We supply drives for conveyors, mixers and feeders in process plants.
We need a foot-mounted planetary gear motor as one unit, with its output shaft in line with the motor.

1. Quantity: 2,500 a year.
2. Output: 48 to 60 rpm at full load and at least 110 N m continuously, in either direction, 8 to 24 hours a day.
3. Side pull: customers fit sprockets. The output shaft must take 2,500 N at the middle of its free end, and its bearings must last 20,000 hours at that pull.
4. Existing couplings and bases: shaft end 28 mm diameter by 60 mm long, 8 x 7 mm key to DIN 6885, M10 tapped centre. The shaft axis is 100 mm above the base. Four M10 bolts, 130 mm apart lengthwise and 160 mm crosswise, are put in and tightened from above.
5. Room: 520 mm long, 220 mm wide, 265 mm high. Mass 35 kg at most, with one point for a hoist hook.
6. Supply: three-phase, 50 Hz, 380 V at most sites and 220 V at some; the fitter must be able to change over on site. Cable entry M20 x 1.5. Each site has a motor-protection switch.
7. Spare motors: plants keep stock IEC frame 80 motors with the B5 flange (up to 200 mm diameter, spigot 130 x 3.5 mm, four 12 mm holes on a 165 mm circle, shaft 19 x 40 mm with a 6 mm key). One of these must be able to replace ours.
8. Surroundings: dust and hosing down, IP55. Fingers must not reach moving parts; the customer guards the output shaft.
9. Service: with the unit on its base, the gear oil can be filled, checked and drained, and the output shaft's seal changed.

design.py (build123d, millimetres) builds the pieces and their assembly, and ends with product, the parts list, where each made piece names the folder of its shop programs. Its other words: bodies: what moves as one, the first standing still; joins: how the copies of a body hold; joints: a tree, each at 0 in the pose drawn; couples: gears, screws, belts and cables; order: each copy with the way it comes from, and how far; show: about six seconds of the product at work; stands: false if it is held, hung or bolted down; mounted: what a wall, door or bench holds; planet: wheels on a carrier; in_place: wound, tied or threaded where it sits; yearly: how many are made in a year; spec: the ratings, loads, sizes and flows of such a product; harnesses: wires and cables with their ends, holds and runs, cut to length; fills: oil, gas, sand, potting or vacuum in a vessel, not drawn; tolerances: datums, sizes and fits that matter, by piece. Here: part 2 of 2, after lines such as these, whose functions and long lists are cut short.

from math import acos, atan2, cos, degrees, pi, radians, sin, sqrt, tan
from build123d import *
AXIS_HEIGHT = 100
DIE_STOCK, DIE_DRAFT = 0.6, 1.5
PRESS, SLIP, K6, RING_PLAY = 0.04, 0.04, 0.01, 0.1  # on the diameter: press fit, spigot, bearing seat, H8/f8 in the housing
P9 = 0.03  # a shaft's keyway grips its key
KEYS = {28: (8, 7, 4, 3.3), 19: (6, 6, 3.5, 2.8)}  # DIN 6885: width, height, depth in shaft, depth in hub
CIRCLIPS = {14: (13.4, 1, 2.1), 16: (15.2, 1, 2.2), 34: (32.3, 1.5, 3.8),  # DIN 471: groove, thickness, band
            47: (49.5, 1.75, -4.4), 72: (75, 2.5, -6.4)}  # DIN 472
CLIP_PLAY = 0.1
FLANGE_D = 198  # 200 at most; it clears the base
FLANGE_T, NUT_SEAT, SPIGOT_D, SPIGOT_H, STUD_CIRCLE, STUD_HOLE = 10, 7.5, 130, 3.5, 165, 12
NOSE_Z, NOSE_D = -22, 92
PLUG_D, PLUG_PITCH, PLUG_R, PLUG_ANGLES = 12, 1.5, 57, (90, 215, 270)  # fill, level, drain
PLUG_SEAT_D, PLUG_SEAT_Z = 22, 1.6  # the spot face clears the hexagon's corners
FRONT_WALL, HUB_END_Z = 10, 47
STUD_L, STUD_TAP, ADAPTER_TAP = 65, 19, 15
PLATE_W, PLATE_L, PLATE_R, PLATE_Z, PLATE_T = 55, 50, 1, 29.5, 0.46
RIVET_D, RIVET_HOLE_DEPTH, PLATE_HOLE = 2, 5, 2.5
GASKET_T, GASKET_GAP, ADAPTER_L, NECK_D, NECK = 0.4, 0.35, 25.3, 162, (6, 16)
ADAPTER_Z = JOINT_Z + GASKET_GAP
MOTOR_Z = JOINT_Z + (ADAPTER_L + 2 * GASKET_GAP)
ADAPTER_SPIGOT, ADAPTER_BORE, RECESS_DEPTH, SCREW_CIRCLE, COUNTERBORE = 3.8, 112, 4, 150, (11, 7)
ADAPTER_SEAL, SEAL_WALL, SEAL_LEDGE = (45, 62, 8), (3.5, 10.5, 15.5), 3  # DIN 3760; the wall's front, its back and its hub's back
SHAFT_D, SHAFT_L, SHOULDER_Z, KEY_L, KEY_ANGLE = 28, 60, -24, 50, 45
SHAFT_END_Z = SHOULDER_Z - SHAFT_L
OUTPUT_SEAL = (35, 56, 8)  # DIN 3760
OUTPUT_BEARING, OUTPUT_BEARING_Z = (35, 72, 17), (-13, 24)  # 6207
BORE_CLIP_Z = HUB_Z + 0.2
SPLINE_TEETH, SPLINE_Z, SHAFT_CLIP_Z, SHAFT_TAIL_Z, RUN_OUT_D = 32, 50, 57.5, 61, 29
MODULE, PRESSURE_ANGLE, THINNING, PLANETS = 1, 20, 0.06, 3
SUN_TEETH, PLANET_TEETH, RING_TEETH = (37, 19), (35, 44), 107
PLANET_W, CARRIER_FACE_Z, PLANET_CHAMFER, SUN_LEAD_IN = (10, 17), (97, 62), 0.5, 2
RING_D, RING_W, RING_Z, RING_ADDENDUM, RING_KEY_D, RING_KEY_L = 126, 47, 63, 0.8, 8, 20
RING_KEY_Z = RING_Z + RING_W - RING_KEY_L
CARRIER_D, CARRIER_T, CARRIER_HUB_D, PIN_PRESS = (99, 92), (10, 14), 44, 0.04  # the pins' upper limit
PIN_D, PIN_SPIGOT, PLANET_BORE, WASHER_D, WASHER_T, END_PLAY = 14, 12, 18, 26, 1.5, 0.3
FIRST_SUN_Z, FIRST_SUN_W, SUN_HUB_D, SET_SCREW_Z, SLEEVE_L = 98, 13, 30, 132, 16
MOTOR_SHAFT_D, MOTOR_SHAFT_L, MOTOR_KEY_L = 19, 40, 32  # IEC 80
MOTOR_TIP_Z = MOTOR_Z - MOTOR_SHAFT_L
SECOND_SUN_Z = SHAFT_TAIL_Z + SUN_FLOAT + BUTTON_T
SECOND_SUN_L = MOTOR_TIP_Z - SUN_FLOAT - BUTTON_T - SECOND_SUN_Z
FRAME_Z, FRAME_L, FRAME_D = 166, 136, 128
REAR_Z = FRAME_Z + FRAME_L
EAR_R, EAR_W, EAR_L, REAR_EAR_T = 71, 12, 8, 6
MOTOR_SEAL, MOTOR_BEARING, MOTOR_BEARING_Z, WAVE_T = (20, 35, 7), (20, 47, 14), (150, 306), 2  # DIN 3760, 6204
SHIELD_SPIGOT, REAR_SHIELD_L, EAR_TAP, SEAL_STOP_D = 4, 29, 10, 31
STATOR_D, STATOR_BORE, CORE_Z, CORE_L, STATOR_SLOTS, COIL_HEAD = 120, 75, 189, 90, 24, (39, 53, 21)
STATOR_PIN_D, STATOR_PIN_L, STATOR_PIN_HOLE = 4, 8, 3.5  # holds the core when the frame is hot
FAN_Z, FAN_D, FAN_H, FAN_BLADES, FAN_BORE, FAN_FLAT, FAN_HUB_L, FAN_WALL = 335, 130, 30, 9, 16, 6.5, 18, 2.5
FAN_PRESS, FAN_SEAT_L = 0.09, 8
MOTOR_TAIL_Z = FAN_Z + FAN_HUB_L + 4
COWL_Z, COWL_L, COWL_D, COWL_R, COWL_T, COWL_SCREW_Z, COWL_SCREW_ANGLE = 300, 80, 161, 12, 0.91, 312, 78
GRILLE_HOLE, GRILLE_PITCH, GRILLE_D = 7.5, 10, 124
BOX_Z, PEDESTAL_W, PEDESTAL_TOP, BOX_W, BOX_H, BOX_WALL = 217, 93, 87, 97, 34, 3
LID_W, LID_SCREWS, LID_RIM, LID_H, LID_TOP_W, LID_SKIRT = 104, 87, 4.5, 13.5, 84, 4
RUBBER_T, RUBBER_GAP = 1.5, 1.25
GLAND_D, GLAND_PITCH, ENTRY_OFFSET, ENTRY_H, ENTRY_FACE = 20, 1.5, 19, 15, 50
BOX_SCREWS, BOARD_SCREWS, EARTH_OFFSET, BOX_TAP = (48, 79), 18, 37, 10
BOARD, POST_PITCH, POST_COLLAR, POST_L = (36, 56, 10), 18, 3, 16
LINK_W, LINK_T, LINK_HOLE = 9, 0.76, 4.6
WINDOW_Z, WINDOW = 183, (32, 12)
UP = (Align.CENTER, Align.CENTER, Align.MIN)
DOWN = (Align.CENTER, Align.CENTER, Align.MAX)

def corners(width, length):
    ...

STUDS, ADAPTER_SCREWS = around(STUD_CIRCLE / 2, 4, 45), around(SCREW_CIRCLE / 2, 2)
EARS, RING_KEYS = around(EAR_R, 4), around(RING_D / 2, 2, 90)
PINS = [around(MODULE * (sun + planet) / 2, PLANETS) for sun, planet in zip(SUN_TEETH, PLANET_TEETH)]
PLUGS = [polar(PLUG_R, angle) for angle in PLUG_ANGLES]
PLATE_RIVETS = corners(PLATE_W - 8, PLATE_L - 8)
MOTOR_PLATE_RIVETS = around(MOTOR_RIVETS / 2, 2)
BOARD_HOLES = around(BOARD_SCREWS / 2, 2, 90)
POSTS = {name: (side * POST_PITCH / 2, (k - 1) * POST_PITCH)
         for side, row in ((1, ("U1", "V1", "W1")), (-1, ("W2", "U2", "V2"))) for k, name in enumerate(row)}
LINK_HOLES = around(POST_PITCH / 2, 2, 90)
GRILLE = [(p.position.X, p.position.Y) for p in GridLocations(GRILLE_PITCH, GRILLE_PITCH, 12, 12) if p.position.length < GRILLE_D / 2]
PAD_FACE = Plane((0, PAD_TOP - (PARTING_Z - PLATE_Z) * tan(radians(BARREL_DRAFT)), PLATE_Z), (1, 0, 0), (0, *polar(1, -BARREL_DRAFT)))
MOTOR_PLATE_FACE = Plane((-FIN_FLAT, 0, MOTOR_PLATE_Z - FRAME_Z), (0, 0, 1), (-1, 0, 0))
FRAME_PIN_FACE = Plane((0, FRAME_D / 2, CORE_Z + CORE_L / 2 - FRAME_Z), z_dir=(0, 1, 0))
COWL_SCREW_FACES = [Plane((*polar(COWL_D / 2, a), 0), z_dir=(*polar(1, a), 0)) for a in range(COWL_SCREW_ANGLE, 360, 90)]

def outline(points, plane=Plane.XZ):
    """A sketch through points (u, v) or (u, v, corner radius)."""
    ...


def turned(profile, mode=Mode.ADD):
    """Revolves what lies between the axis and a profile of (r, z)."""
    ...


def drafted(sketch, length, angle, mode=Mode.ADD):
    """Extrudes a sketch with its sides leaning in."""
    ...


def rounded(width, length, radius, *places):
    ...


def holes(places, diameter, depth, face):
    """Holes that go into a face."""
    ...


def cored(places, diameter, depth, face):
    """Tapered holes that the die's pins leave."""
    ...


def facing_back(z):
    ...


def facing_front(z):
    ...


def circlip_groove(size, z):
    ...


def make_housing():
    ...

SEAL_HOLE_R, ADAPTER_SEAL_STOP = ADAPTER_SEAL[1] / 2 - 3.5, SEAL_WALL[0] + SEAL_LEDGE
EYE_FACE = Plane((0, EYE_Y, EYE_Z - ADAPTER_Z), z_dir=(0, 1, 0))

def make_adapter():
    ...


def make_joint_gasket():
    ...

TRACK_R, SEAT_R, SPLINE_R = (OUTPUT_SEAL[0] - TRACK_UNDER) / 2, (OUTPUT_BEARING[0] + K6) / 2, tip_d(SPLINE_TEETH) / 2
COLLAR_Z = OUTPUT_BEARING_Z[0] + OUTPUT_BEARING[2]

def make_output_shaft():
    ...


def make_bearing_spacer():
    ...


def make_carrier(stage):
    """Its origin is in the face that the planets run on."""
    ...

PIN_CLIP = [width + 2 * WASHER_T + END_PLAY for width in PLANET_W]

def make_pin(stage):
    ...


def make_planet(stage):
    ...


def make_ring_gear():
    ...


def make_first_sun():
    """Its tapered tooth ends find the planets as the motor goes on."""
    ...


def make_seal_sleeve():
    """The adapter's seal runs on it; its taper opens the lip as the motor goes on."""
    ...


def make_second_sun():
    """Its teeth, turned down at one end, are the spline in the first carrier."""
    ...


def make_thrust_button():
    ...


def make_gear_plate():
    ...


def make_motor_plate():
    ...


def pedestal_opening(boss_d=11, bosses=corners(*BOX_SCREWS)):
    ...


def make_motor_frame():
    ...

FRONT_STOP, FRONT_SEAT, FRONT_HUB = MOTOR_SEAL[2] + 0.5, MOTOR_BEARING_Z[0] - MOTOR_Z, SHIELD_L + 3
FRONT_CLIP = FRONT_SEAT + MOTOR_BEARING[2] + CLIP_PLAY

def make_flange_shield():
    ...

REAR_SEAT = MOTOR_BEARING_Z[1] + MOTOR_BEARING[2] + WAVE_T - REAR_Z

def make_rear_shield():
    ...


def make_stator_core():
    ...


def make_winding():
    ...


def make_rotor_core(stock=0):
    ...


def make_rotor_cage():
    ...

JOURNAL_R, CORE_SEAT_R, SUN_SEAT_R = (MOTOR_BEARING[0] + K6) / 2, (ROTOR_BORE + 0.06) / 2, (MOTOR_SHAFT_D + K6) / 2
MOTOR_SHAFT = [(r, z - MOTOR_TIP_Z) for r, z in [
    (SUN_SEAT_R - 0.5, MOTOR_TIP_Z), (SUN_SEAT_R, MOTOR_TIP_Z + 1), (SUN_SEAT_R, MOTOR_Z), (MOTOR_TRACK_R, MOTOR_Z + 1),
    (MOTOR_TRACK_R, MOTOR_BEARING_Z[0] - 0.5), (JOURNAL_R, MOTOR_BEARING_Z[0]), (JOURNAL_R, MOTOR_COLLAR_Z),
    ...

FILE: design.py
def make_motor_shaft():
    width, height, depth, _ = KEYS[MOTOR_SHAFT_D]
    with BuildPart() as shaft:
        turned(MOTOR_SHAFT)
        circlip_groove(FAN_BORE, FAN_Z + FAN_HUB_L + CLIP_PLAY - MOTOR_TIP_Z)
        with BuildSketch(Plane.YZ.offset(MOTOR_SHAFT_D / 2 - depth)):
            with Locations((0, MOTOR_SHAFT_L / 2)):
                SlotOverall(MOTOR_KEY_L, width - P9, rotation=90)
        extrude(amount=height, mode=Mode.SUBTRACT)
        with Locations((FAN_FLAT, 0, FAN_Z - MOTOR_TIP_Z)):
            Box(FAN_BORE, FAN_BORE, MOTOR_TAIL_Z - FAN_Z, align=(Align.MIN, Align.CENTER, Align.MIN), mode=Mode.SUBTRACT)
    return shaft.part


def make_fan():
    hub, tip = FAN_BORE / 2 + FAN_WALL, FAN_D / 2
    with BuildPart() as fan:
        with BuildSketch(mode=Mode.PRIVATE) as blades:
            with PolarLocations((hub + tip) / 2, FAN_BLADES):
                Rectangle(tip - hub + 2, FAN_WALL)
        drafted(blades.sketch, FAN_H, 0.8)
        turned([(tip, 0), (tip - 3, FAN_H)], Mode.INTERSECT)
        turned([(hub + 2, FAN_HUB_L - 2), (tip / 2, FAN_H)], Mode.SUBTRACT)
        turned([(tip, 0), (tip - 0.1, FAN_WALL), (hub + 0.4, FAN_WALL), (hub, FAN_HUB_L)])
        fillet(fan.edges().filter_by(GeomType.LINE).filter_by_position(Axis.Z, FAN_WALL - 0.1, FAN_WALL + 0.1), 1)
        with BuildSketch() as bore:  # the seat grips, so it has no draft
            Circle((FAN_BORE - FAN_PRESS) / 2)
            split(bisect_by=Plane.YZ.offset(FAN_FLAT - FAN_PRESS / 2), keep=Keep.BOTTOM)
        extrude(amount=FAN_SEAT_L, mode=Mode.SUBTRACT)
        drafted(Pos(Z=FAN_SEAT_L) * bore.sketch, FAN_HUB_L - FAN_SEAT_L, -0.6, Mode.SUBTRACT)
    return fan.part


def cowl_form(inset):
    return [(COWL_D / 2 - inset, 0), (COWL_D / 2 - inset, COWL_L - inset, COWL_R - inset)]


def make_cowl():
    with BuildPart() as cowl:
        turned(cowl_form(0))
        turned(cowl_form(COWL_T), Mode.SUBTRACT)
        holes(GRILLE, GRILLE_HOLE, COWL_T, facing_back(COWL_L))
        for face in COWL_SCREW_FACES:
            holes([(0, 0)], 5, 2 * COWL_T, Pos(Z=COWL_SCREW_Z - COWL_Z) * face.location)
    return cowl.part


def box_mouth(width, clear):
    """A square whose corners stay clear of the lid's screws."""
    with BuildSketch() as mouth:
        Rectangle(width, width)
        with Locations(*corners(LID_SCREWS + 14, LID_SCREWS + 14)):
            RectangleRounded(14 + 2 * clear, 14 + 2 * clear, clear, mode=Mode.SUBTRACT)
    return mouth.sketch


def terminal_box_blank():
    mouth, opening = box_mouth(BOX_W - 2 * BOX_WALL, 4), pedestal_opening() & box_mouth(BOX_W, 6)
    with BuildPart() as blank:
        drafted(rounded(BOX_W, BOX_W, 6, facing_front(BOX_H)), BOX_H, DIE_DRAFT)
        drafted(Pos(ENTRY_FACE - 4, 0, ENTRY_H) * rounded(2 * ENTRY_OFFSET + 30, 28, 8, Plane.YZ), 4, 5)  # pad for two cable entries
        with Locations(Plane.YZ.offset(ENTRY_FACE)), Locations((-ENTRY_OFFSET, ENTRY_H)):  # knock-out
            Cone(7, 8, 3, align=DOWN, mode=Mode.SUBTRACT)
        drafted(facing_front(BOX_H) * mouth, BOX_H - BOX_WALL, DIE_DRAFT, Mode.SUBTRACT)
        extrude(opening, BOX_WALL, mode=Mode.SUBTRACT)
        holes(corners(*BOX_SCREWS), 4.8, BOX_WALL, facing_back(BOX_WALL))
        cored(corners(LID_SCREWS, LID_SCREWS), 3, 8, facing_back(BOX_H))
    return blank.part


def make_terminal_box():
    blank = terminal_box_blank()
    with BuildPart() as box:
        add(blank)
        holes(corners(LID_SCREWS, LID_SCREWS), 4, BOX_TAP, facing_back(BOX_H))
        holes([(ENTRY_OFFSET, ENTRY_H)], GLAND_D, 7, Plane.YZ.offset(ENTRY_FACE))
    return box.part


def lid_crown(width, top_width, height, scallop):
    """A bevelled block, scalloped round the four screws."""
    mouth = box_mouth(width + 1, scallop)
    with BuildPart() as crown:
        drafted(rounded(width, width, 0), height, degrees(atan2(width - top_width, 2 * height)))
        drafted(mouth, height, 3, Mode.INTERSECT)
    return crown.part


def lid_hollow():
    crown = lid_crown(BOX_W - 2 * BOX_WALL, LID_TOP_W - 2, LID_H - BOX_WALL, 8)
    with BuildPart() as hollow:
        drafted(rounded(BOX_W + 1.2, BOX_W + 1.2, 6), -2 * LID_SKIRT - 1, -3)
        add(crown)
    return hollow.part


def make_box_lid():
    crown = lid_crown(LID_W - 3, LID_TOP_W, LID_H - LID_RIM, 5.5)
    hollow = lid_hollow()
    notch = [(-39, -2 * LID_SKIRT), (39, -2 * LID_SKIRT), (37, -LID_SKIRT, 2), (-37, -LID_SKIRT, 2)]
    with BuildPart() as lid:
        plan = rounded(LID_W, LID_W, 8, facing_back(-LID_SKIRT))
        drafted(plan, LID_SKIRT + LID_RIM, 3)
        drafted(plan, -LID_SKIRT, 3)  # the skirt drops at the corners
        for side in (Plane.XZ, Plane.YZ):
            extrude(outline(notch, side), LID_W, both=True, mode=Mode.SUBTRACT)
        add(Pos(Z=LID_RIM) * crown)
        add(hollow, mode=Mode.SUBTRACT)
        holes(corners(LID_SCREWS, LID_SCREWS), 4.8, LID_RIM, facing_back(LID_RIM))
    return lid.part


def rubber_gasket(width, opening, screws):
    with BuildPart() as gasket:
        with BuildSketch():
            RectangleRounded(width, width, 5.5)
            add(opening, mode=Mode.SUBTRACT)
        extrude(amount=RUBBER_T)
        holes(screws, 4.2, RUBBER_T, facing_back(RUBBER_T))
    return gasket.part


def make_box_gasket():
    return rubber_gasket(PEDESTAL_W + 2, pedestal_opening(), corners(*BOX_SCREWS))


def make_lid_gasket():
    return rubber_gasket(BOX_W + 0.5, box_mouth(BOX_W - 2 * BOX_WALL, 5), corners(LID_SCREWS, LID_SCREWS))


def make_terminal_link():
    """Three join W2, U2 and V2 in star for 380 V; laid across the rows they give delta for 220 V."""
    with BuildPart() as link:
        with BuildSketch():
            SlotCenterToCenter(POST_PITCH, LINK_W, rotation=90)
            with Locations(*LINK_HOLES):
                Circle(LINK_HOLE / 2, mode=Mode.SUBTRACT)
        extrude(amount=LINK_T)
    return link.part


# ---- Bought parts

def make_tube(bore, outside, length):
    with BuildPart() as tube:
        Cylinder(outside / 2, length, align=UP)
        Hole(bore / 2)
    return tube.part


def make_planet_washer():
    """Grooves across both faces let oil in to the needles."""
    with BuildPart() as washer:
        Cylinder(WASHER_D / 2, WASHER_T, align=UP)
        Hole(PIN_D / 2 + 0.1)
        for z, start in ((0, 0), (WASHER_T, 45)):
            with Locations((0, 0, z)), PolarLocations(0, 2, start, 180):
                Box(2 * WASHER_D, 2.5, 0.8, mode=Mode.SUBTRACT)
    return washer.part


def make_bearing(bore, outside, width):
    land, pitch, ball = bore + 0.32 * (outside - bore), (bore + outside) / 4, 0.125 * (outside - bore)
    with BuildPart() as inner:
        add(make_tube(bore, land, width))
        with Locations((0, 0, width / 2)):
            Torus(pitch, ball + 0.05, mode=Mode.SUBTRACT)
    with BuildPart() as outer:
        add(make_tube(land + 0.6, outside, width))
        with Locations((0, 0, width / 2)):
            Torus(pitch, ball)  # the row of balls
    return inner.part, outer.part


def make_lip_seal(bore, outside, width):
    """Its closed side is at z = 0, its lip toward +z."""
    r, rim = bore / 2, outside / 2
    with BuildPart() as seal:
        revolve(outline([(r + 0.5, 0.6), (r + 3, 0.6), (r + 3.5, 0), (rim, 0), (rim, width), (rim - 1.5, width), (rim - 1.5, 2), (r + 2.5, 2),
                         (r + 2.5, width - 1), (r + 0.5, width - 1), (r - 0.3, width - 2), (r + 0.5, width - 4)]), Axis.Z)
    return seal.part


def make_wave_washer():
    with BuildPart() as washer:  # as squeezed, its waves running straight across
        with BuildSketch(Plane.XZ):
            with BuildLine():
                for lift in (0, 0.4):
                    Spline([(11 * k, lift - 0.1 + (WAVE_T - 0.2) * (k % 2)) for k in range(-3, 4)], tangents=[(1, 0), (1, 0)])
                for x in (-33, 33):
                    Line((x, WAVE_T - 0.3), (x, WAVE_T + 0.1))
            make_face()
        extrude(amount=25, both=True)
        add(Pos(Z=-1) * make_tube(39, 46.5, 4), mode=Mode.INTERSECT)
    return washer.part


def make_circlip(size):
    groove, thickness, band = CIRCLIPS[size]
    with BuildPart() as clip:
        with BuildSketch(Plane.XZ):
            with Locations((groove / 2 + band / 2, thickness / 2)):
                Rectangle(abs(band), thickness)
        revolve(axis=Axis.Z, revolution_arc=335)
    return clip.part


def make_dowel(d, length):
    with BuildPart() as dowel:
        Cylinder(d / 2, length, align=UP)
        chamfer(dowel.edges().filter_by(GeomType.CIRCLE), d / 10)
    return dowel.part


def make_key(size, length):
    """It lies along Z with its underside on x = 0."""
    with BuildPart() as key:
        with BuildSketch(Plane.YZ):
            SlotOverall(length, size[0], rotation=90)
        extrude(amount=size[1])
    return key.part


def hexagon(flats, height):
    with BuildSketch() as plan:
        RegularPolygon(flats / 2, 6, major_radius=False)
    extrude(plan.sketch, height)
    turned([(0.6 * flats, 0), (0.6 * flats, height - 0.07 * flats), (0.48 * flats, height)], Mode.INTERSECT)


def make_hex_screw(d, length, flats, height):
    with BuildPart() as screw:
        hexagon(flats, height)
        Cylinder(d / 2, length, align=DOWN)
    return screw.part


def make_plug(vented=False):
    with BuildPart() as plug:
        hexagon(17, 6)
        Cylinder(PLUG_D / 2, FRONT_WALL, align=DOWN)
        if vented:
            Hole(0.75)
    return plug.part


def make_nut(d, flats, height):
    with BuildPart() as nut:
        hexagon(flats, height)
        Hole(d / 2)
    return nut.part


def make_socket_screw(d, length, key, head=0):
    with BuildPart() as screw:
        Cylinder(d / 2, length, align=DOWN)
        if head:
            Cylinder(head / 2, d, align=UP)
        with BuildSketch(facing_back(d if head else 0)):
            RegularPolygon(key / 2, 6, major_radius=False)
        extrude(amount=-key, mode=Mode.SUBTRACT)
    return screw.part


def make_pan_screw(length):
    with BuildPart() as screw:  # ISO 7045 M4
        turned([(2, -length), (2, 0), (4, 0), (4, 3.1, 1.7)])
        with Locations((0, 0, 3.1)), PolarLocations(0, 2, angular_range=180):
            Box(4.2, 1, 1.8, align=DOWN, mode=Mode.SUBTRACT)
    return screw.part


def make_stud():
    with BuildPart() as stud:
        Cylinder(5, STUD_L, align=DOWN)
        chamfer(stud.edges().filter_by(GeomType.CIRCLE), 0.6)
    return stud.part


def make_drive_rivet():
    with BuildPart() as rivet:
        turned([(RIVET_D / 2, -4), (RIVET_D / 2, 0), (1.9, 0), (1.9, 1.3, 1.1)])
    return rivet.part


def make_gland():
    with BuildPart() as gland:
        hexagon(24, 6)
        turned([(GLAND_D / 2, -8), (GLAND_D / 2, 9), (12, 9), (12, 30, 4)])
        with BuildSketch(facing_back(10)):
            RegularPolygon(11.5, 6, major_radius=False)
        extrude(amount=14)
        Hole(5)
    return gland.part


def make_eye_bolt():
    with BuildPart() as bolt:  # DIN 580 M8
        Cylinder(10, 6, align=UP)
        Cylinder(4, 13, align=DOWN)
        with Locations((0, 0, 18)):
            Torus(14, 3.9, rotation=(90, 0, 0))
    return bolt.part


def make_terminal_board():
    with BuildPart() as board:
        Box(*BOARD, align=UP)
        fillet(board.edges().filter_by(Axis.Z), 3)
        with Locations(facing_back(BOARD[2])):
            with Locations(*POSTS.values()):
                Cylinder(4, POST_COLLAR, align=UP)
                Cylinder(2, POST_L, align=UP)
            with Locations(*BOARD_HOLES):
                CounterBoreHole(2.25, 4.4, 5)
    return board.part


# ---- Assembly

def at(z, place=(0, 0), turn=0):
    """A station on the main axis, in the product's frame."""
    return Plane((0, z, AXIS_HEIGHT), (-1, 0, 0), (0, 1, 0)).location * Pos(*place) * Rot(Z=turn)


def planet_places(stage):
    """Each planet is turned into mesh with its sun."""
    sun, planet = SUN_TEETH[stage], PLANET_TEETH[stage]
    z = CARRIER_FACE_Z[stage] + WASHER_T + END_PLAY / 2
    return [at(z, pin, k * 360 / PLANETS * (1 + sun / planet) + 180 / planet) for k, pin in enumerate(PINS[stage])]


def on_pedestal(height, place=(0, 0)):
    return Pos(place[0], BOX_Z + place[1], AXIS_HEIGHT + PEDESTAL_TOP + height)


def on_post(name, height):
    return on_pedestal(BOARD[2] + POST_COLLAR + height, POSTS[name])


FLIP = Rot(X=180)
ON_PAD = at(0) * PAD_FACE.location
BOX_TOP = RUBBER_GAP + BOX_H
SQUEEZE = (RUBBER_T - RUBBER_GAP) / 2
LOCK_T, POST_NUT_H, BONDED_T = 0.5, 3.2, 1
LINK_SEAT = LINK_T + LOCK_T + POST_NUT_H  # a lower nut keeps the winding's lug; links and supply go under an upper one
LINK_LAYERS = dict.fromkeys(POSTS, 0) | {"W2": 3, "U2": 3, "V2": 2}
NUT_SEATS = [on_post(name, LINK_T) for name in POSTS] + [on_post(name, LINK_SEAT + k * LINK_T) for name, k in LINK_LAYERS.items()]
EAR_SEATS = [at(z, p) for z in (FRAME_Z + EAR_L, REAR_Z + REAR_EAR_T) for p in EARS]
EAR_SEATS[1] *= Pos(Z=BONDED_T - 0.25)  # this head lies in the pedestal, on a bonded seal
BOX_SEATS = [on_pedestal(RUBBER_GAP + BOX_WALL, p) for p in corners(*BOX_SCREWS)]
LID_SEATS = [on_pedestal(BOX_TOP + RUBBER_GAP + LID_RIM, p) for p in corners(LID_SCREWS, LID_SCREWS)]
COWL_SEATS = [at(COWL_SCREW_Z) * face.location for face in COWL_SCREW_FACES]
EARTH_SEAT = on_pedestal(0, (0, EARTH_OFFSET))

if __name__ == "__main__":
    output_inner, output_outer = make_bearing(*OUTPUT_BEARING)
    motor_inner, motor_outer = make_bearing(*MOTOR_BEARING)
    pins, planets = [make_pin(stage) for stage in (0, 1)], [make_planet(stage) for stage in (0, 1)]
    cages = [make_tube(PIN_D + SLIP, PLANET_BORE, width) for width in PLANET_W]
    planet_washer, pin_clip = make_planet_washer(), make_circlip(PIN_D)
    joint_gasket, motor_seal, rivet = make_joint_gasket(), make_lip_seal(*MOTOR_SEAL), make_drive_rivet()
    plug, plug_ring = make_plug(), make_tube(PLUG_D + 0.2, 16, 1.5)
    stud, flange_nut, spring_washer = make_stud(), make_nut(10, 16, 8.4), make_tube(10.2, 18.1, 2.2)
    adapter_screw, shield_screw = make_socket_screw(6, 30, 5, 10), make_hex_screw(5, 16, 8, 3.5)
    long_screw, short_screw, post_nut = make_pan_screw(12), make_pan_screw(8), make_nut(4, 7, POST_NUT_H)
    link, post_washer, serrated_washer = make_terminal_link(), make_tube(4.3, 9, LOCK_T), make_tube(4.3, 8, LOCK_T)
    plain_washer, ring_key = make_tube(4.3, 9, 0.8), make_dowel(RING_KEY_D, RING_KEY_L)
    assembly = Compound(children=[
        at(0) * make_housing(),  # Housing-1
        at(ADAPTER_Z) * make_adapter(),  # Adapter-1
        at(ADAPTER_Z + ADAPTER_SEAL_STOP + ADAPTER_SEAL[2]) * FLIP * make_lip_seal(*ADAPTER_SEAL),  # Adapter seal-1
        at(ADAPTER_Z) * EYE_FACE.location * make_eye_bolt(),  # Eye bolt, thread lock-1
        *[at(z - (GASKET_GAP + GASKET_T) / 2) * joint_gasket for z in (ADAPTER_Z, MOTOR_Z)],  # Joint gasket
        *[at(ADAPTER_Z + ADAPTER_L - COUNTERBORE[1], p) * adapter_screw for p in ADAPTER_SCREWS],  # Adapter screw, thread lock
        *[at(MOTOR_Z + NUT_SEAT + 15, p) * stud for p in STUDS],  # Stud, thread lock
        *[at(MOTOR_Z + NUT_SEAT, p) * spring_washer for p in STUDS],  # Lock washer
        *[at(MOTOR_Z + NUT_SEAT + 2.2, p) * flange_nut for p in STUDS],  # Flange nut
        *[at(PLUG_SEAT_Z, p) * FLIP * plug_ring for p in PLUGS],  # Plug washer
        at(PLUG_SEAT_Z - 1.5, PLUGS[0]) * FLIP * make_plug(vented=True),  # Breather plug-1
        *[at(PLUG_SEAT_Z - 1.5, p) * FLIP * plug for p in PLUGS[1:]],  # Oil plug
        ON_PAD * make_gear_plate(),  # Gear plate-1
        *[ON_PAD * Pos(*p, PLATE_T) * rivet for p in PLATE_RIVETS],  # Drive rivet
        at(SHAFT_END_Z, turn=KEY_ANGLE) * make_output_shaft(),  # Output shaft-1
        at(SHAFT_END_Z + KEY_L / 2, turn=KEY_ANGLE) * Pos(SHAFT_D / 2 - KEYS[SHAFT_D][2], 0) * make_key(KEYS[SHAFT_D], KEY_L),  # Output key-1
        at(NOSE_Z) * make_lip_seal(*OUTPUT_SEAL),  # Output seal-1
        *[at(z) * output_inner for z in OUTPUT_BEARING_Z],  # Output bearing inner
        *[at(z) * output_outer for z in OUTPUT_BEARING_Z],  # Output bearing outer
        at(COLLAR_Z) * make_bearing_spacer(),  # Bearing spacer-1
        at(BORE_CLIP_Z) * make_circlip(OUTPUT_BEARING[1]),  # Bore circlip-1
        at(SHAFT_CLIP_Z) * make_circlip(2 * SPLINE_R),  # Shaft circlip-1
        at(CARRIER_FACE_Z[0]) * make_carrier(0),  # First carrier-1
        at(CARRIER_FACE_Z[1]) * make_carrier(1),  # Output carrier-1
        *[at(CARRIER_FACE_Z[0], p) * pins[0] for p in PINS[0]],  # First pin
        *[at(CARRIER_FACE_Z[1], p) * pins[1] for p in PINS[1]],  # Output pin
        *[place * planets[0] for place in planet_places(0)],  # First planet
        *[place * planets[1] for place in planet_places(1)],  # Output planet
        *[place * cages[0] for place in planet_places(0)],  # First needle bearing
        *[place * cages[1] for place in planet_places(1)],  # Output needle bearing
        *[at(z + lift, p) * planet_washer for z, clip, places in zip(CARRIER_FACE_Z, PIN_CLIP, PINS) for lift in (0, clip - WASHER_T) for p in places],  # Planet washer
        *[at(z + clip, p) * pin_clip for z, clip, places in zip(CARRIER_FACE_Z, PIN_CLIP, PINS) for p in places],  # Pin circlip
        at(RING_Z) * make_ring_gear(),  # Ring gear-1
        *[at(RING_KEY_Z, p) * ring_key for p in RING_KEYS],  # Ring key
        at(FIRST_SUN_Z) * make_first_sun(),  # First sun-1
        at(FIRST_SUN_Z + FIRST_SUN_W) * make_seal_sleeve(),  # Seal sleeve-1
        at(SET_SCREW_Z, (0, SUN_SEAT_R + 5)) * Rot(X=-90) * make_socket_screw(5, 5, 2.5),  # Set screw, thread lock-1
        at(SECOND_SUN_Z) * make_second_sun(),  # Second sun-1
        *[place * make_thrust_button() for place in (at(SECOND_SUN_Z) * FLIP, at(SECOND_SUN_Z + SECOND_SUN_L))],  # Thrust button
        at(FRAME_Z) * make_motor_frame(),  # Motor frame-1
        at(MOTOR_Z) * make_flange_shield(),  # Flange shield-1
        at(REAR_Z) * make_rear_shield(),  # Rear shield-1
        *[seat * shield_screw for seat in EAR_SEATS],  # Shield screw, thread lock
        EAR_SEATS[1] * FLIP * make_tube(5.2, 9, BONDED_T),  # Bonded seal-1
        at(CORE_Z) * make_stator_core(),  # Stator core-1
        at(FRAME_Z) * FRAME_PIN_FACE.offset(1 - STATOR_PIN_L).location * make_tube(2.4, STATOR_PIN_D, STATOR_PIN_L),  # Stator pin-1
        at(CORE_Z) * make_winding(),  # Winding-1
        at(CORE_Z) * make_rotor_core(),  # Rotor core-1
        at(CORE_Z) * make_rotor_cage(),  # Rotor cage-1
        at(MOTOR_TIP_Z) * make_motor_shaft(),  # Motor shaft-1
        at(MOTOR_Z - MOTOR_SHAFT_L / 2, (MOTOR_SHAFT_D / 2 - KEYS[MOTOR_SHAFT_D][2], 0)) * make_key(KEYS[MOTOR_SHAFT_D], MOTOR_KEY_L),  # Motor key-1
        *[at(z) * motor_inner for z in MOTOR_BEARING_Z],  # Motor bearing inner
        *[at(z) * motor_outer for z in MOTOR_BEARING_Z],  # Motor bearing outer
        at(MOTOR_Z + FRONT_CLIP) * make_circlip(MOTOR_BEARING[1]),  # Shield circlip-1
        at(REAR_Z + REAR_SEAT - WAVE_T) * make_wave_washer(),  # Wave washer-1
        *[place * motor_seal for place in (at(MOTOR_Z + FRONT_STOP) * FLIP, at(REAR_Z + REAR_SHIELD_L) * FLIP)],  # Motor seal
        at(FAN_Z) * make_fan(),  # Fan-1
        at(FAN_Z + FAN_HUB_L + CLIP_PLAY) * make_circlip(FAN_BORE),  # Fan circlip-1
        at(COWL_Z) * make_cowl(),  # Cowl-1
        *[seat * Pos(Z=LOCK_T) * short_screw for seat in COWL_SEATS],  # Cowl screw
        at(FRAME_Z) * MOTOR_PLATE_FACE.location * make_motor_plate(),  # Motor plate-1
        *[at(FRAME_Z) * MOTOR_PLATE_FACE.location * Pos(*p, PLATE_T) * rivet for p in MOTOR_PLATE_RIVETS],  # Drive rivet
        on_pedestal(-SQUEEZE) * make_box_gasket(),  # Box gasket-1
        on_pedestal(RUBBER_GAP) * make_terminal_box(),  # Terminal box-1
        *[seat * Pos(Z=LOCK_T) * long_screw for seat in BOX_SEATS],  # Box screw
        on_pedestal(RUBBER_GAP + ENTRY_H, (ENTRY_FACE, ENTRY_OFFSET)) * Rot(Y=90) * Rot(Z=30) * make_gland(),  # Cable gland-1
        on_pedestal(BOX_TOP - SQUEEZE) * make_lid_gasket(),  # Lid gasket-1
        on_pedestal(BOX_TOP + RUBBER_GAP) * make_box_lid(),  # Box lid-1
        *[seat * Pos(Z=LOCK_T) * long_screw for seat in LID_SEATS],  # Lid screw
        on_pedestal(0) * make_terminal_board(),  # Terminal board-1
        *[on_pedestal(BOARD[2] - 5, p) * long_screw for p in BOARD_HOLES],  # Board screw, thread lock
        *[on_post("U2", LINK_SEAT + k * LINK_T) * Pos(Y=side * POST_PITCH / 2) * link for k, side in enumerate((-1, 1, -1))],  # Terminal link
        *[on_post(name, LINK_SEAT + k * LINK_T - 0.02) * plain_washer for k, name in enumerate(("V2", "W2"))],  # Packing washer
        *[seat * post_washer for seat in NUT_SEATS],  # Terminal washer
        *[seat * Pos(Z=LOCK_T) * post_nut for seat in NUT_SEATS],  # Terminal nut
        EARTH_SEAT * Pos(Z=LOCK_T) * plain_washer,  # Earth washer-1
        EARTH_SEAT * Pos(Z=LOCK_T + 0.8) * short_screw,  # Earth screw-1
        *[seat * serrated_washer for seat in (*COWL_SEATS, *BOX_SEATS, *LID_SEATS, EARTH_SEAT)],  # Serrated washer
    ])


GEAR_BLUE, MOTOR_BLUE = "#0a62bd paint", "#0a4f92 paint"
FRONT, BACK, ABOVE, RIGHT = [0, -1, 0], [0, 1, 0], [0, 0, 1], [1, 0, 0]
STAGES = ("First", "Output")
CARRIERS, SUNS, DRIVES = ("first carrier", "output"), ("First sun-1", "Second sun-1"), ("motor", "first carrier")
RATIOS = [1 + RING_TEETH / sun for sun in SUN_TEETH]
EACH_PLANET = [(stage, name, k) for stage, name in enumerate(STAGES) for k in range(1, PLANETS + 1)]


def copies(name, last, first=1):
    return [f"{name}-{k}" for k in range(first, last + 1)]


def put(what, way, travel):
    return {"put": [what] if isinstance(what, str) else what, "from": way, "travel": travel}


def sideways(name, places, travel):
    """Each copy is brought in toward the axis, then forward into its place."""
    return [{"put": [f"{name}-{k + 1}"], "path": [[0, travel, 0], [-x, 0, y]]} for k, (x, y) in enumerate(places)]


def outward(place):
    return list(place.z_axis.direction)


def thread(d, pitch, start, end, place=(0, 0)):
    return {"male": True, "d": d, "pitch": pitch, "from": [*place, start], "to": [*place, end]}


def planet_steps(stage):
    name, washers, clips = STAGES[stage], 2 * PLANETS * stage, PLANETS * stage
    return [put(batch, BACK, 60) for batch in (
        copies("Planet washer", washers + 3, washers + 1), copies(f"{name} needle bearing", 3), copies(f"{name} planet", 3),
        copies("Planet washer", washers + 6, washers + 4), copies("Pin circlip", clips + 3, clips + 1))]


def lead(name, colour):
    """One end of a phase, sleeved against chafing: from the coil head, up through the frame's window and beside the board, to its post."""
    x, y = POSTS[name]
    side, row = (1 if x > 0 else -1), y / POST_PITCH
    start = [side * (7 + 4 * row), WINDOW_Z, AXIS_HEIGHT + sqrt((COIL_HEAD[1] - 1) ** 2 - (7 + 4 * row) ** 2)]
    return {"name": f"Lead {name}", "after": "Board screw, thread lock-1",
            "ends": {"coil": {"on": "Winding-1", "by": "lead", "at": start, "out": ABOVE},
                     "post": {"on": "Terminal board-1", "by": "ring M4", "at": list(on_post(name, 0).position), "out": [side, 0, 0], "row": ABOVE}},
            "runs": [{"cover": "sleeve",
                      "via": ["coil", (78, 87, 96)[round(row) + 1], [start[0], WINDOW_Z, AXIS_HEIGHT + 68], list(on_pedestal(-2, (side * 30, y)).position), "post"]}],
            "wires": [[name, "coil.1", "post.1", f"0.75 mm2 silicone 600 V {colour}", 2]]}


MADE = {
    "Housing": ("cast iron", GEAR_BLUE), "Adapter": ("cast iron", GEAR_BLUE),
    "Joint gasket": ("vulcanised fibre", "grey card"),
    "Output shaft": ("alloy steel 42CrMo4", "steel"), "Motor shaft": ("steel C45", "steel"), "Seal sleeve": ("steel C45", "steel"),
    **{f"{name} carrier": ("steel C45", "steel") for name in STAGES},
    **{name: ("case-hardening steel 16MnCr5", "steel") for name in ("First sun", "Second sun", "First planet", "Output planet", "First pin", "Output pin")},
    "Ring gear": ("alloy steel 42CrMo4", "steel"), "Bearing spacer": ("mild steel S235", "steel"), "Thrust button": ("bronze CuSn12", "bronze"),
    "Gear plate": ("aluminium 5052-H32", "aluminium"), "Motor plate": ("aluminium 5052-H32", "aluminium"),
    **{name: ("aluminium A380", MOTOR_BLUE) for name in ("Motor frame", "Flange shield", "Rear shield", "Terminal box", "Box lid")},
    "Stator core": ("electrical steel M400-50A", "steel"), "Rotor core": ("electrical steel M400-50A", "steel"),
    # the best conductor that the shop pours in a die, 40 % IACS; core and end rings are sized for it: 1400 rpm at 750 W
    "Rotor cage": ("aluminium A356", "aluminium"),
    "Winding": ("copper winding", "copper"), "Fan": ("PP-GF30", "black plastic"), "Cowl": ("steel DC01", MOTOR_BLUE),
    "Box gasket": ("rubber NBR", "black rubber"), "Lid gasket": ("rubber NBR", "black rubber"), "Terminal link": ("brass C260", "brass")}
STEEL, CLIP = {"material": "steel", "finish": "steel"}, {"material": "spring steel", "finish": "blackened steel", "flexible": True}
PLUG = {"material": "steel", "finish": GEAR_BLUE, "threads": [thread(PLUG_D, PLUG_PITCH, 0, -FRONT_WALL)]}  # bought bare and painted in place

product = {
    "name": "Foot-mounted planetary gear motor",
    "yearly": 2500,
    "pieces": {
        **{name: {"folder": name.lower().replace(" ", "_"), "material": material, "finish": finish} for name, (material, finish) in MADE.items()},
        # above the oil: these bearings are sealed and greased for life
        "Output bearing inner": {"bought": "BEARING 6207-2RS", **STEEL}, "Output bearing outer": {"bought": "BEARING 6207-2RS", **STEEL},
        "Motor bearing inner": {"bought": "BEARING 6204-2RS", **STEEL}, "Motor bearing outer": {"bought": "BEARING 6204-2RS", **STEEL},
        "First needle bearing": {"bought": "needle roller bearing K14x18x10", **STEEL},
        "Output needle bearing": {"bought": "needle roller bearing K14x18x17", **STEEL},
        "Planet washer": {"bought": "thrust washer ISO 6525 14x26x1.5 with oil grooves", "material": "bronze", "finish": "bronze"},
        "Pin circlip": {"bought": "circlip DIN 471 14x1", **CLIP}, "Fan circlip": {"bought": "circlip DIN 471 16x1", **CLIP},
        "Shaft circlip": {"bought": "circlip DIN 471 34x1.5", **CLIP}, "Bore circlip": {"bought": "circlip DIN 472 72x2.5", **CLIP},
        "Shield circlip": {"bought": "circlip DIN 472 47x1.75", **CLIP},
        "Wave washer": {"bought": "wave spring washer 39x46.5, free height 3, 150 N at 2", **CLIP},
        "Output key": {"bought": "parallel key DIN 6885 A 8x7x50", **STEEL}, "Motor key": {"bought": "parallel key DIN 6885 A 6x6x32", **STEEL},
        "Ring key": {"bought": "ISO2338 8x20"},
        "Output seal": {"bought": "shaft lip seal DIN 3760 AS 35x56x8, grease-filled", "material": "rubber NBR", "finish": "black rubber"},
        "Adapter seal": {"bought": "shaft lip seal DIN 3760 45x62x8", "material": "rubber NBR", "finish": "black rubber"},
        "Motor seal": {"bought": "shaft lip seal DIN 3760 20x35x7, grease-filled", "material": "rubber FKM", "finish": "black rubber"},
        "Breather plug": {"bought": "vented hexagon plug M12x1.5", **PLUG}, "Oil plug": {"bought": "hexagon plug DIN 7604 M12x1.5", **PLUG},
        "Plug washer": {"bought": "sealing washer DIN 7603 12x16x1.5", "material": "copper", "finish": GEAR_BLUE},
        "Stud, thread lock": {"bought": "ROD M10x65", "finish": "zinc flake steel"}, "Flange nut": {"bought": "ISO4032 M10"},
        "Lock washer": {"bought": "spring lock washer DIN 127 M10", "material": "spring steel", "finish": "zinc steel"},
        "Adapter screw, thread lock": {"bought": "ISO4762 M6x30"}, "Shield screw, thread lock": {"bought": "ISO4017 M5x16"},
        "Bonded seal": {"bought": "bonded sealing washer M5, 9x1", "material": "steel", "finish": "zinc steel"},
        "Packing washer": {"bought": "ISO7089 M4", "finish": "brass"},
        "Set screw, thread lock": {"bought": "ISO4026 M5x5"},
        "Eye bolt, thread lock": {"bought": "eye bolt DIN 580 M8", "material": "steel", "finish": "zinc steel", "threads": [thread(8, 1.25, 0, -13)]},
        **{name: {"bought": "ISO7045 M4x12", "finish": "stainless steel"} for name in ("Box screw", "Lid screw", "Board screw, thread lock")},
        **{name: {"bought": "ISO7045 M4x8", "finish": "stainless steel"} for name in ("Cowl screw", "Earth screw")},
        "Serrated washer": {"bought": "serrated lock washer DIN 6798 A 4.3", "material": "stainless spring steel 301", "finish": "stainless steel"},
        "Terminal washer": {"bought": "DIN137 M4"}, "Earth washer": {"bought": "ISO7089 M4"}, "Terminal nut": {"bought": "ISO4032 M4", "finish": "brass"},
        "Stator pin": {"bought": "spring pin ISO 8752 4x8", "material": "spring steel", "finish": "blackened steel"},
        "Drive rivet": {"bought": "round head grooved pin ISO 8746 2x4", **STEEL},
        "Terminal board": {"bought": "terminal board 56x36 with six M4 brass studs, 500 V 16 A", "material": "bakelite", "finish": "beige plastic", "grams": 45,
                           "threads": [thread(4, 0.7, BOARD[2] + POST_COLLAR, BOARD[2] + POST_L, p) for p in POSTS.values()]},
        "Cable gland": {"bought": "cable gland M20x1.5 IP68", "material": "PA6", "finish": "black plastic", "threads": [thread(GLAND_D, GLAND_PITCH, 0, -8)]}},
    "bodies": {
        "frame": ["Housing-1"],
        "motor": ["Motor shaft-1", "Rotor core-1", "Rotor cage-1", *copies("Motor bearing inner", 2), "Fan-1", "Fan circlip-1",
                  "Motor key-1", "First sun-1", "Seal sleeve-1", "Set screw, thread lock-1"],
        "first carrier": ["First carrier-1", "Second sun-1", *copies("Thrust button", 2), *copies("First pin", 3),
                          *copies("Planet washer", 6), *copies("Pin circlip", 3)],  # the washers are free to creep round their pins
        "output": ["Output shaft-1", "Output key-1", *copies("Output bearing inner", 2), "Output carrier-1", "Shaft circlip-1",
                   *copies("Output pin", 3), *copies("Planet washer", 12, 7), *copies("Pin circlip", 6, 4)],
        **{f"{name} planet {k}": [f"{name} planet-{k}", f"{name} needle bearing-{k}"] for _, name, k in EACH_PLANET}},
    "joins": [
        *[[copy, seat, "press"] for seat, pressed in {
            "Housing-1": ["Output seal-1", *copies("Drive rivet", 4)],
            "Output shaft-1": ["Output key-1", *copies("Output bearing inner", 2)],
            "Output carrier-1": copies("Output pin", 3),
            "First carrier-1": ["Second sun-1", *copies("First pin", 3)],
            "Second sun-1": copies("Thrust button", 2),
            "Motor shaft-1": ["Rotor core-1", "Motor key-1", "Fan-1", *copies("Motor bearing inner", 2)],  # the core is shrunk on hot
            "Motor frame-1": ["Stator core-1", "Stator pin-1", *copies("Drive rivet", 6, 5)],  # the frame is shrunk on hot
            "Adapter-1": ["Adapter seal-1"],
            "Flange shield-1": ["Motor seal-1"],
            "Rear shield-1": ["Motor seal-2"]}.items() for copy in pressed],
        ["Rotor cage-1", "Rotor core-1", "overmould"],  # cast into the slots
        ["Seal sleeve-1", "First sun-1", "glue"],  # retaining compound seals it too, and doesn't squeeze the sun's bore
        ["Winding-1", "Stator core-1", "glue"]],  # wedged in the slots and impregnated with varnish
    "joints": [
        *[{"name": body, "type": "hinge", "on": "frame", "moves": body, "at": [0, z, AXIS_HEIGHT], "axis": BACK}
          for body, z in (("motor", CORE_Z), ("first carrier", CARRIER_FACE_Z[0]), ("output", COLLAR_Z))],
        *[{"name": f"{name} planet {k}", "type": "hinge", "on": CARRIERS[stage], "moves": f"{name} planet {k}",
           "at": list(planet_places(stage)[k - 1].position), "axis": BACK} for stage, name, k in EACH_PLANET]],
    "couples": [
        # a carrier is taken round as its planets roll between sun and fixed ring; one mesh is named
        *[{"follows": CARRIERS[stage], "drive": DRIVES[stage], "ratio": 1 / RATIOS[stage], "planet": True,
           "between": [f"{name} planet-1", SUNS[stage]]} for stage, name in enumerate(STAGES)],
        *[{"follows": f"{name} planet {k}", "drive": DRIVES[stage], "ratio": (1 / RATIOS[stage] - 1) * SUN_TEETH[stage] / PLANET_TEETH[stage],
           "planet": True, "between": [f"{name} planet-{k}", SUNS[stage]]} for stage, name, k in EACH_PLANET]],
    "harnesses": [lead(phase + end, colour) for phase, colour in (("U", "brown"), ("V", "black"), ("W", "grey")) for end in "12"],
    "order": [
        {"put": ["Housing-1"]},
        {"group": "shaft", "steps": [
            {"put": ["Output shaft-1"]},
            put(["Output bearing inner-1", "Output bearing outer-1"], FRONT, 100), put("Bearing spacer-1", BACK, 60),
            put(["Output bearing inner-2", "Output bearing outer-2"], BACK, 50)]},
        put("@shaft", BACK, 230), put("Bore circlip-1", BACK, 110), put("Output seal-1", FRONT, 80),
        {"group": "output carrier", "steps": [{"put": ["Output carrier-1"]}, put(copies("Output pin", 3), BACK, 20)]},
        put("@output carrier", BACK, 110), put("Shaft circlip-1", BACK, 90),
        put("Ring gear-1", BACK, 80), put(copies("Ring key", 2), BACK, 55), *planet_steps(1),

        {"group": "first stage", "steps": [
            {"put": ["First carrier-1"]}, put("Second sun-1", FRONT, 20), put("Thrust button-1", FRONT, 15), put("Thrust button-2", BACK, 15),
            put(copies("First pin", 3), BACK, 20), *planet_steps(0)]},
        put("@first stage", BACK, 80),
        put("Joint gasket-1", BACK, 30), put("Adapter-1", BACK, 40), put("Adapter seal-1", BACK, 30), put(copies("Adapter screw, thread lock", 2), BACK, 45), put(copies("Stud, thread lock", 4), BACK, 50),
        {"group": "stator", "steps": [{"put": ["Stator core-1"]}, {"put": ["Winding-1"], "in_place": "wound"}]},
        {"group": "rotor", "steps": [
            {"put": ["Rotor core-1"]}, put("Rotor cage-1", BACK, 100),  # cast into the core from that end
            put("Motor shaft-1", FRONT, 180),  # then the rotor is trued on the shaft's centres and balanced
            put(["Motor bearing inner-2", "Motor bearing outer-2"], BACK, 60)]},
        {"group": "flange", "steps": [
            {"put": ["Flange shield-1"]}, put(["Motor bearing inner-1", "Motor bearing outer-1"], BACK, 25), put("Shield circlip-1", BACK, 10)]},
        {"group": "sun", "steps": [{"put": ["First sun-1"]}, put("Seal sleeve-1", BACK, 40)]},
        {"group": "motor", "steps": [
            {"put": ["Motor frame-1"]}, put("@stator", FRONT, 140),
            put("Stator pin-1", ABOVE, 35),  # frame and core are drilled together once the frame has cooled
            put("@flange", FRONT, 20), *sideways("Bonded seal", EARS[1:2], 5), *sideways("Shield screw, thread lock", EARS, 21),
            put("@rotor", BACK, 210), put("Wave washer-1", BACK, 45),
            put("Rear shield-1", BACK, 65), put(copies("Shield screw, thread lock", 8, 5), BACK, 45),
            put("Motor seal-1", FRONT, 55), put("Motor seal-2", BACK, 40),
            put("Fan-1", BACK, 30), put("Fan circlip-1", BACK, 20), put("Cowl-1", BACK, 80),
            *[put(f"{name}-{k + 1}", outward(seat), 15) for k, seat in enumerate(COWL_SEATS) for name in ("Serrated washer", "Cowl screw")],
            put("Terminal board-1", ABOVE, 20), put(copies("Board screw, thread lock", 2), ABOVE, 30),
            *[put(batch, ABOVE, 15) for batch in (
                copies("Terminal washer", 6), copies("Terminal nut", 6), "Terminal link-1", copies("Packing washer", 2), "Terminal link-2",
                "Terminal link-3", copies("Terminal washer", 12, 7), copies("Terminal nut", 12, 7))],
            put("Serrated washer-13", ABOVE, 25), put("Earth washer-1", ABOVE, 25), put("Earth screw-1", ABOVE, 30),
            put("Box gasket-1", ABOVE, 30), put("Terminal box-1", ABOVE, 30),
            put(copies("Serrated washer", 8, 5), ABOVE, 40), put(copies("Box screw", 4), ABOVE, 50), put("Cable gland-1", RIGHT, 15),
            put("Lid gasket-1", ABOVE, 10), put("Box lid-1", ABOVE, 15),
            put(copies("Serrated washer", 12, 9), ABOVE, 15), put(copies("Lid screw", 4), ABOVE, 25),
            put("Motor plate-1", RIGHT, 10), put(copies("Drive rivet", 6, 5), RIGHT, 10),
            put("Motor key-1", [-1, 0, 0], 10), put("@sun", FRONT, 50), put("Set screw, thread lock-1", ABOVE, 10)]},
        put("Joint gasket-2", BACK, 30), put("@motor", BACK, 70), *sideways("Lock washer", STUDS, 15), *sideways("Flange nut", STUDS, 13),
        put(copies("Plug washer", 3), FRONT, 30), put(["Breather plug-1", *copies("Oil plug", 2)], FRONT, 35),
        put("Eye bolt, thread lock-1", ABOVE, 20), put("Gear plate-1", ABOVE, 10), put(copies("Drive rivet", 4), outward(ON_PAD), 10),
        put("Output key-1", outward(at(0, turn=KEY_ANGLE) * Rot(Y=90)), 10)],
    "show": [{"move": {"motor": 360 * RATIOS[0] * RATIOS[1]}, "seconds": 6, "steady": True}],
    "fills": [{"in": "Housing-1", "of": "mineral oil", "litres": 0.13}],
    "tolerances": {
        # 35 k6, so that the inner rings don't creep
        "Output shaft": {"features": [{"at": [SEAT_R, 0, z + OUTPUT_BEARING[2] / 2 - SHAFT_END_Z], "size": "js6"} for z in OUTPUT_BEARING_Z]},
        # the press fit alone holds these pins when the drive reverses
        "Output pin": {"features": [{"at": [(PIN_SPIGOT + PIN_PRESS) / 2, 0, -CARRIER_T[1] / 2], "size": "h5"}]},
        "Output carrier": {"features": [{"at": [*pin, -CARRIER_T[1] / 2], "size": "H6"} for pin in PINS[1]]}},
    "stands": False,
    "mounted": ["Housing-1"],
    "spec": {"volts": 380, "watts": 750, "ip": 55, "rpm": 1400,  # at the motor's shaft; fed through the user's motor-protection switch, set to 2 A
             "size": [COWL_Z + COWL_L - SHAFT_END_Z, FLANGE_D, 237], "grams": 29700,
             "mates": [["Output shaft-1", "keyed shaft 28"], ["Adapter-1", "IEC 80 B5 bell"], ["Motor shaft-1", "keyed shaft 19"],
                       ["Flange shield-1", "IEC 80 B5 motor"], ["Terminal box-1", "M20x1.5"]],
             "work": [{"drive": "motor", "by": "motor", "out": "output", "travel": 360 / RATIOS[0] / RATIOS[1], "newtons": 120000, "rated": 5116}],  # N mm
             "loads": [{"joint": "output", "newton_metres": 125},
                       {"on": "Output shaft-1", "newtons": 2800, "way": [0, 0, -1], "at": [0, SHOULDER_Z - SHAFT_L / 2, AXIS_HEIGHT]}]}}
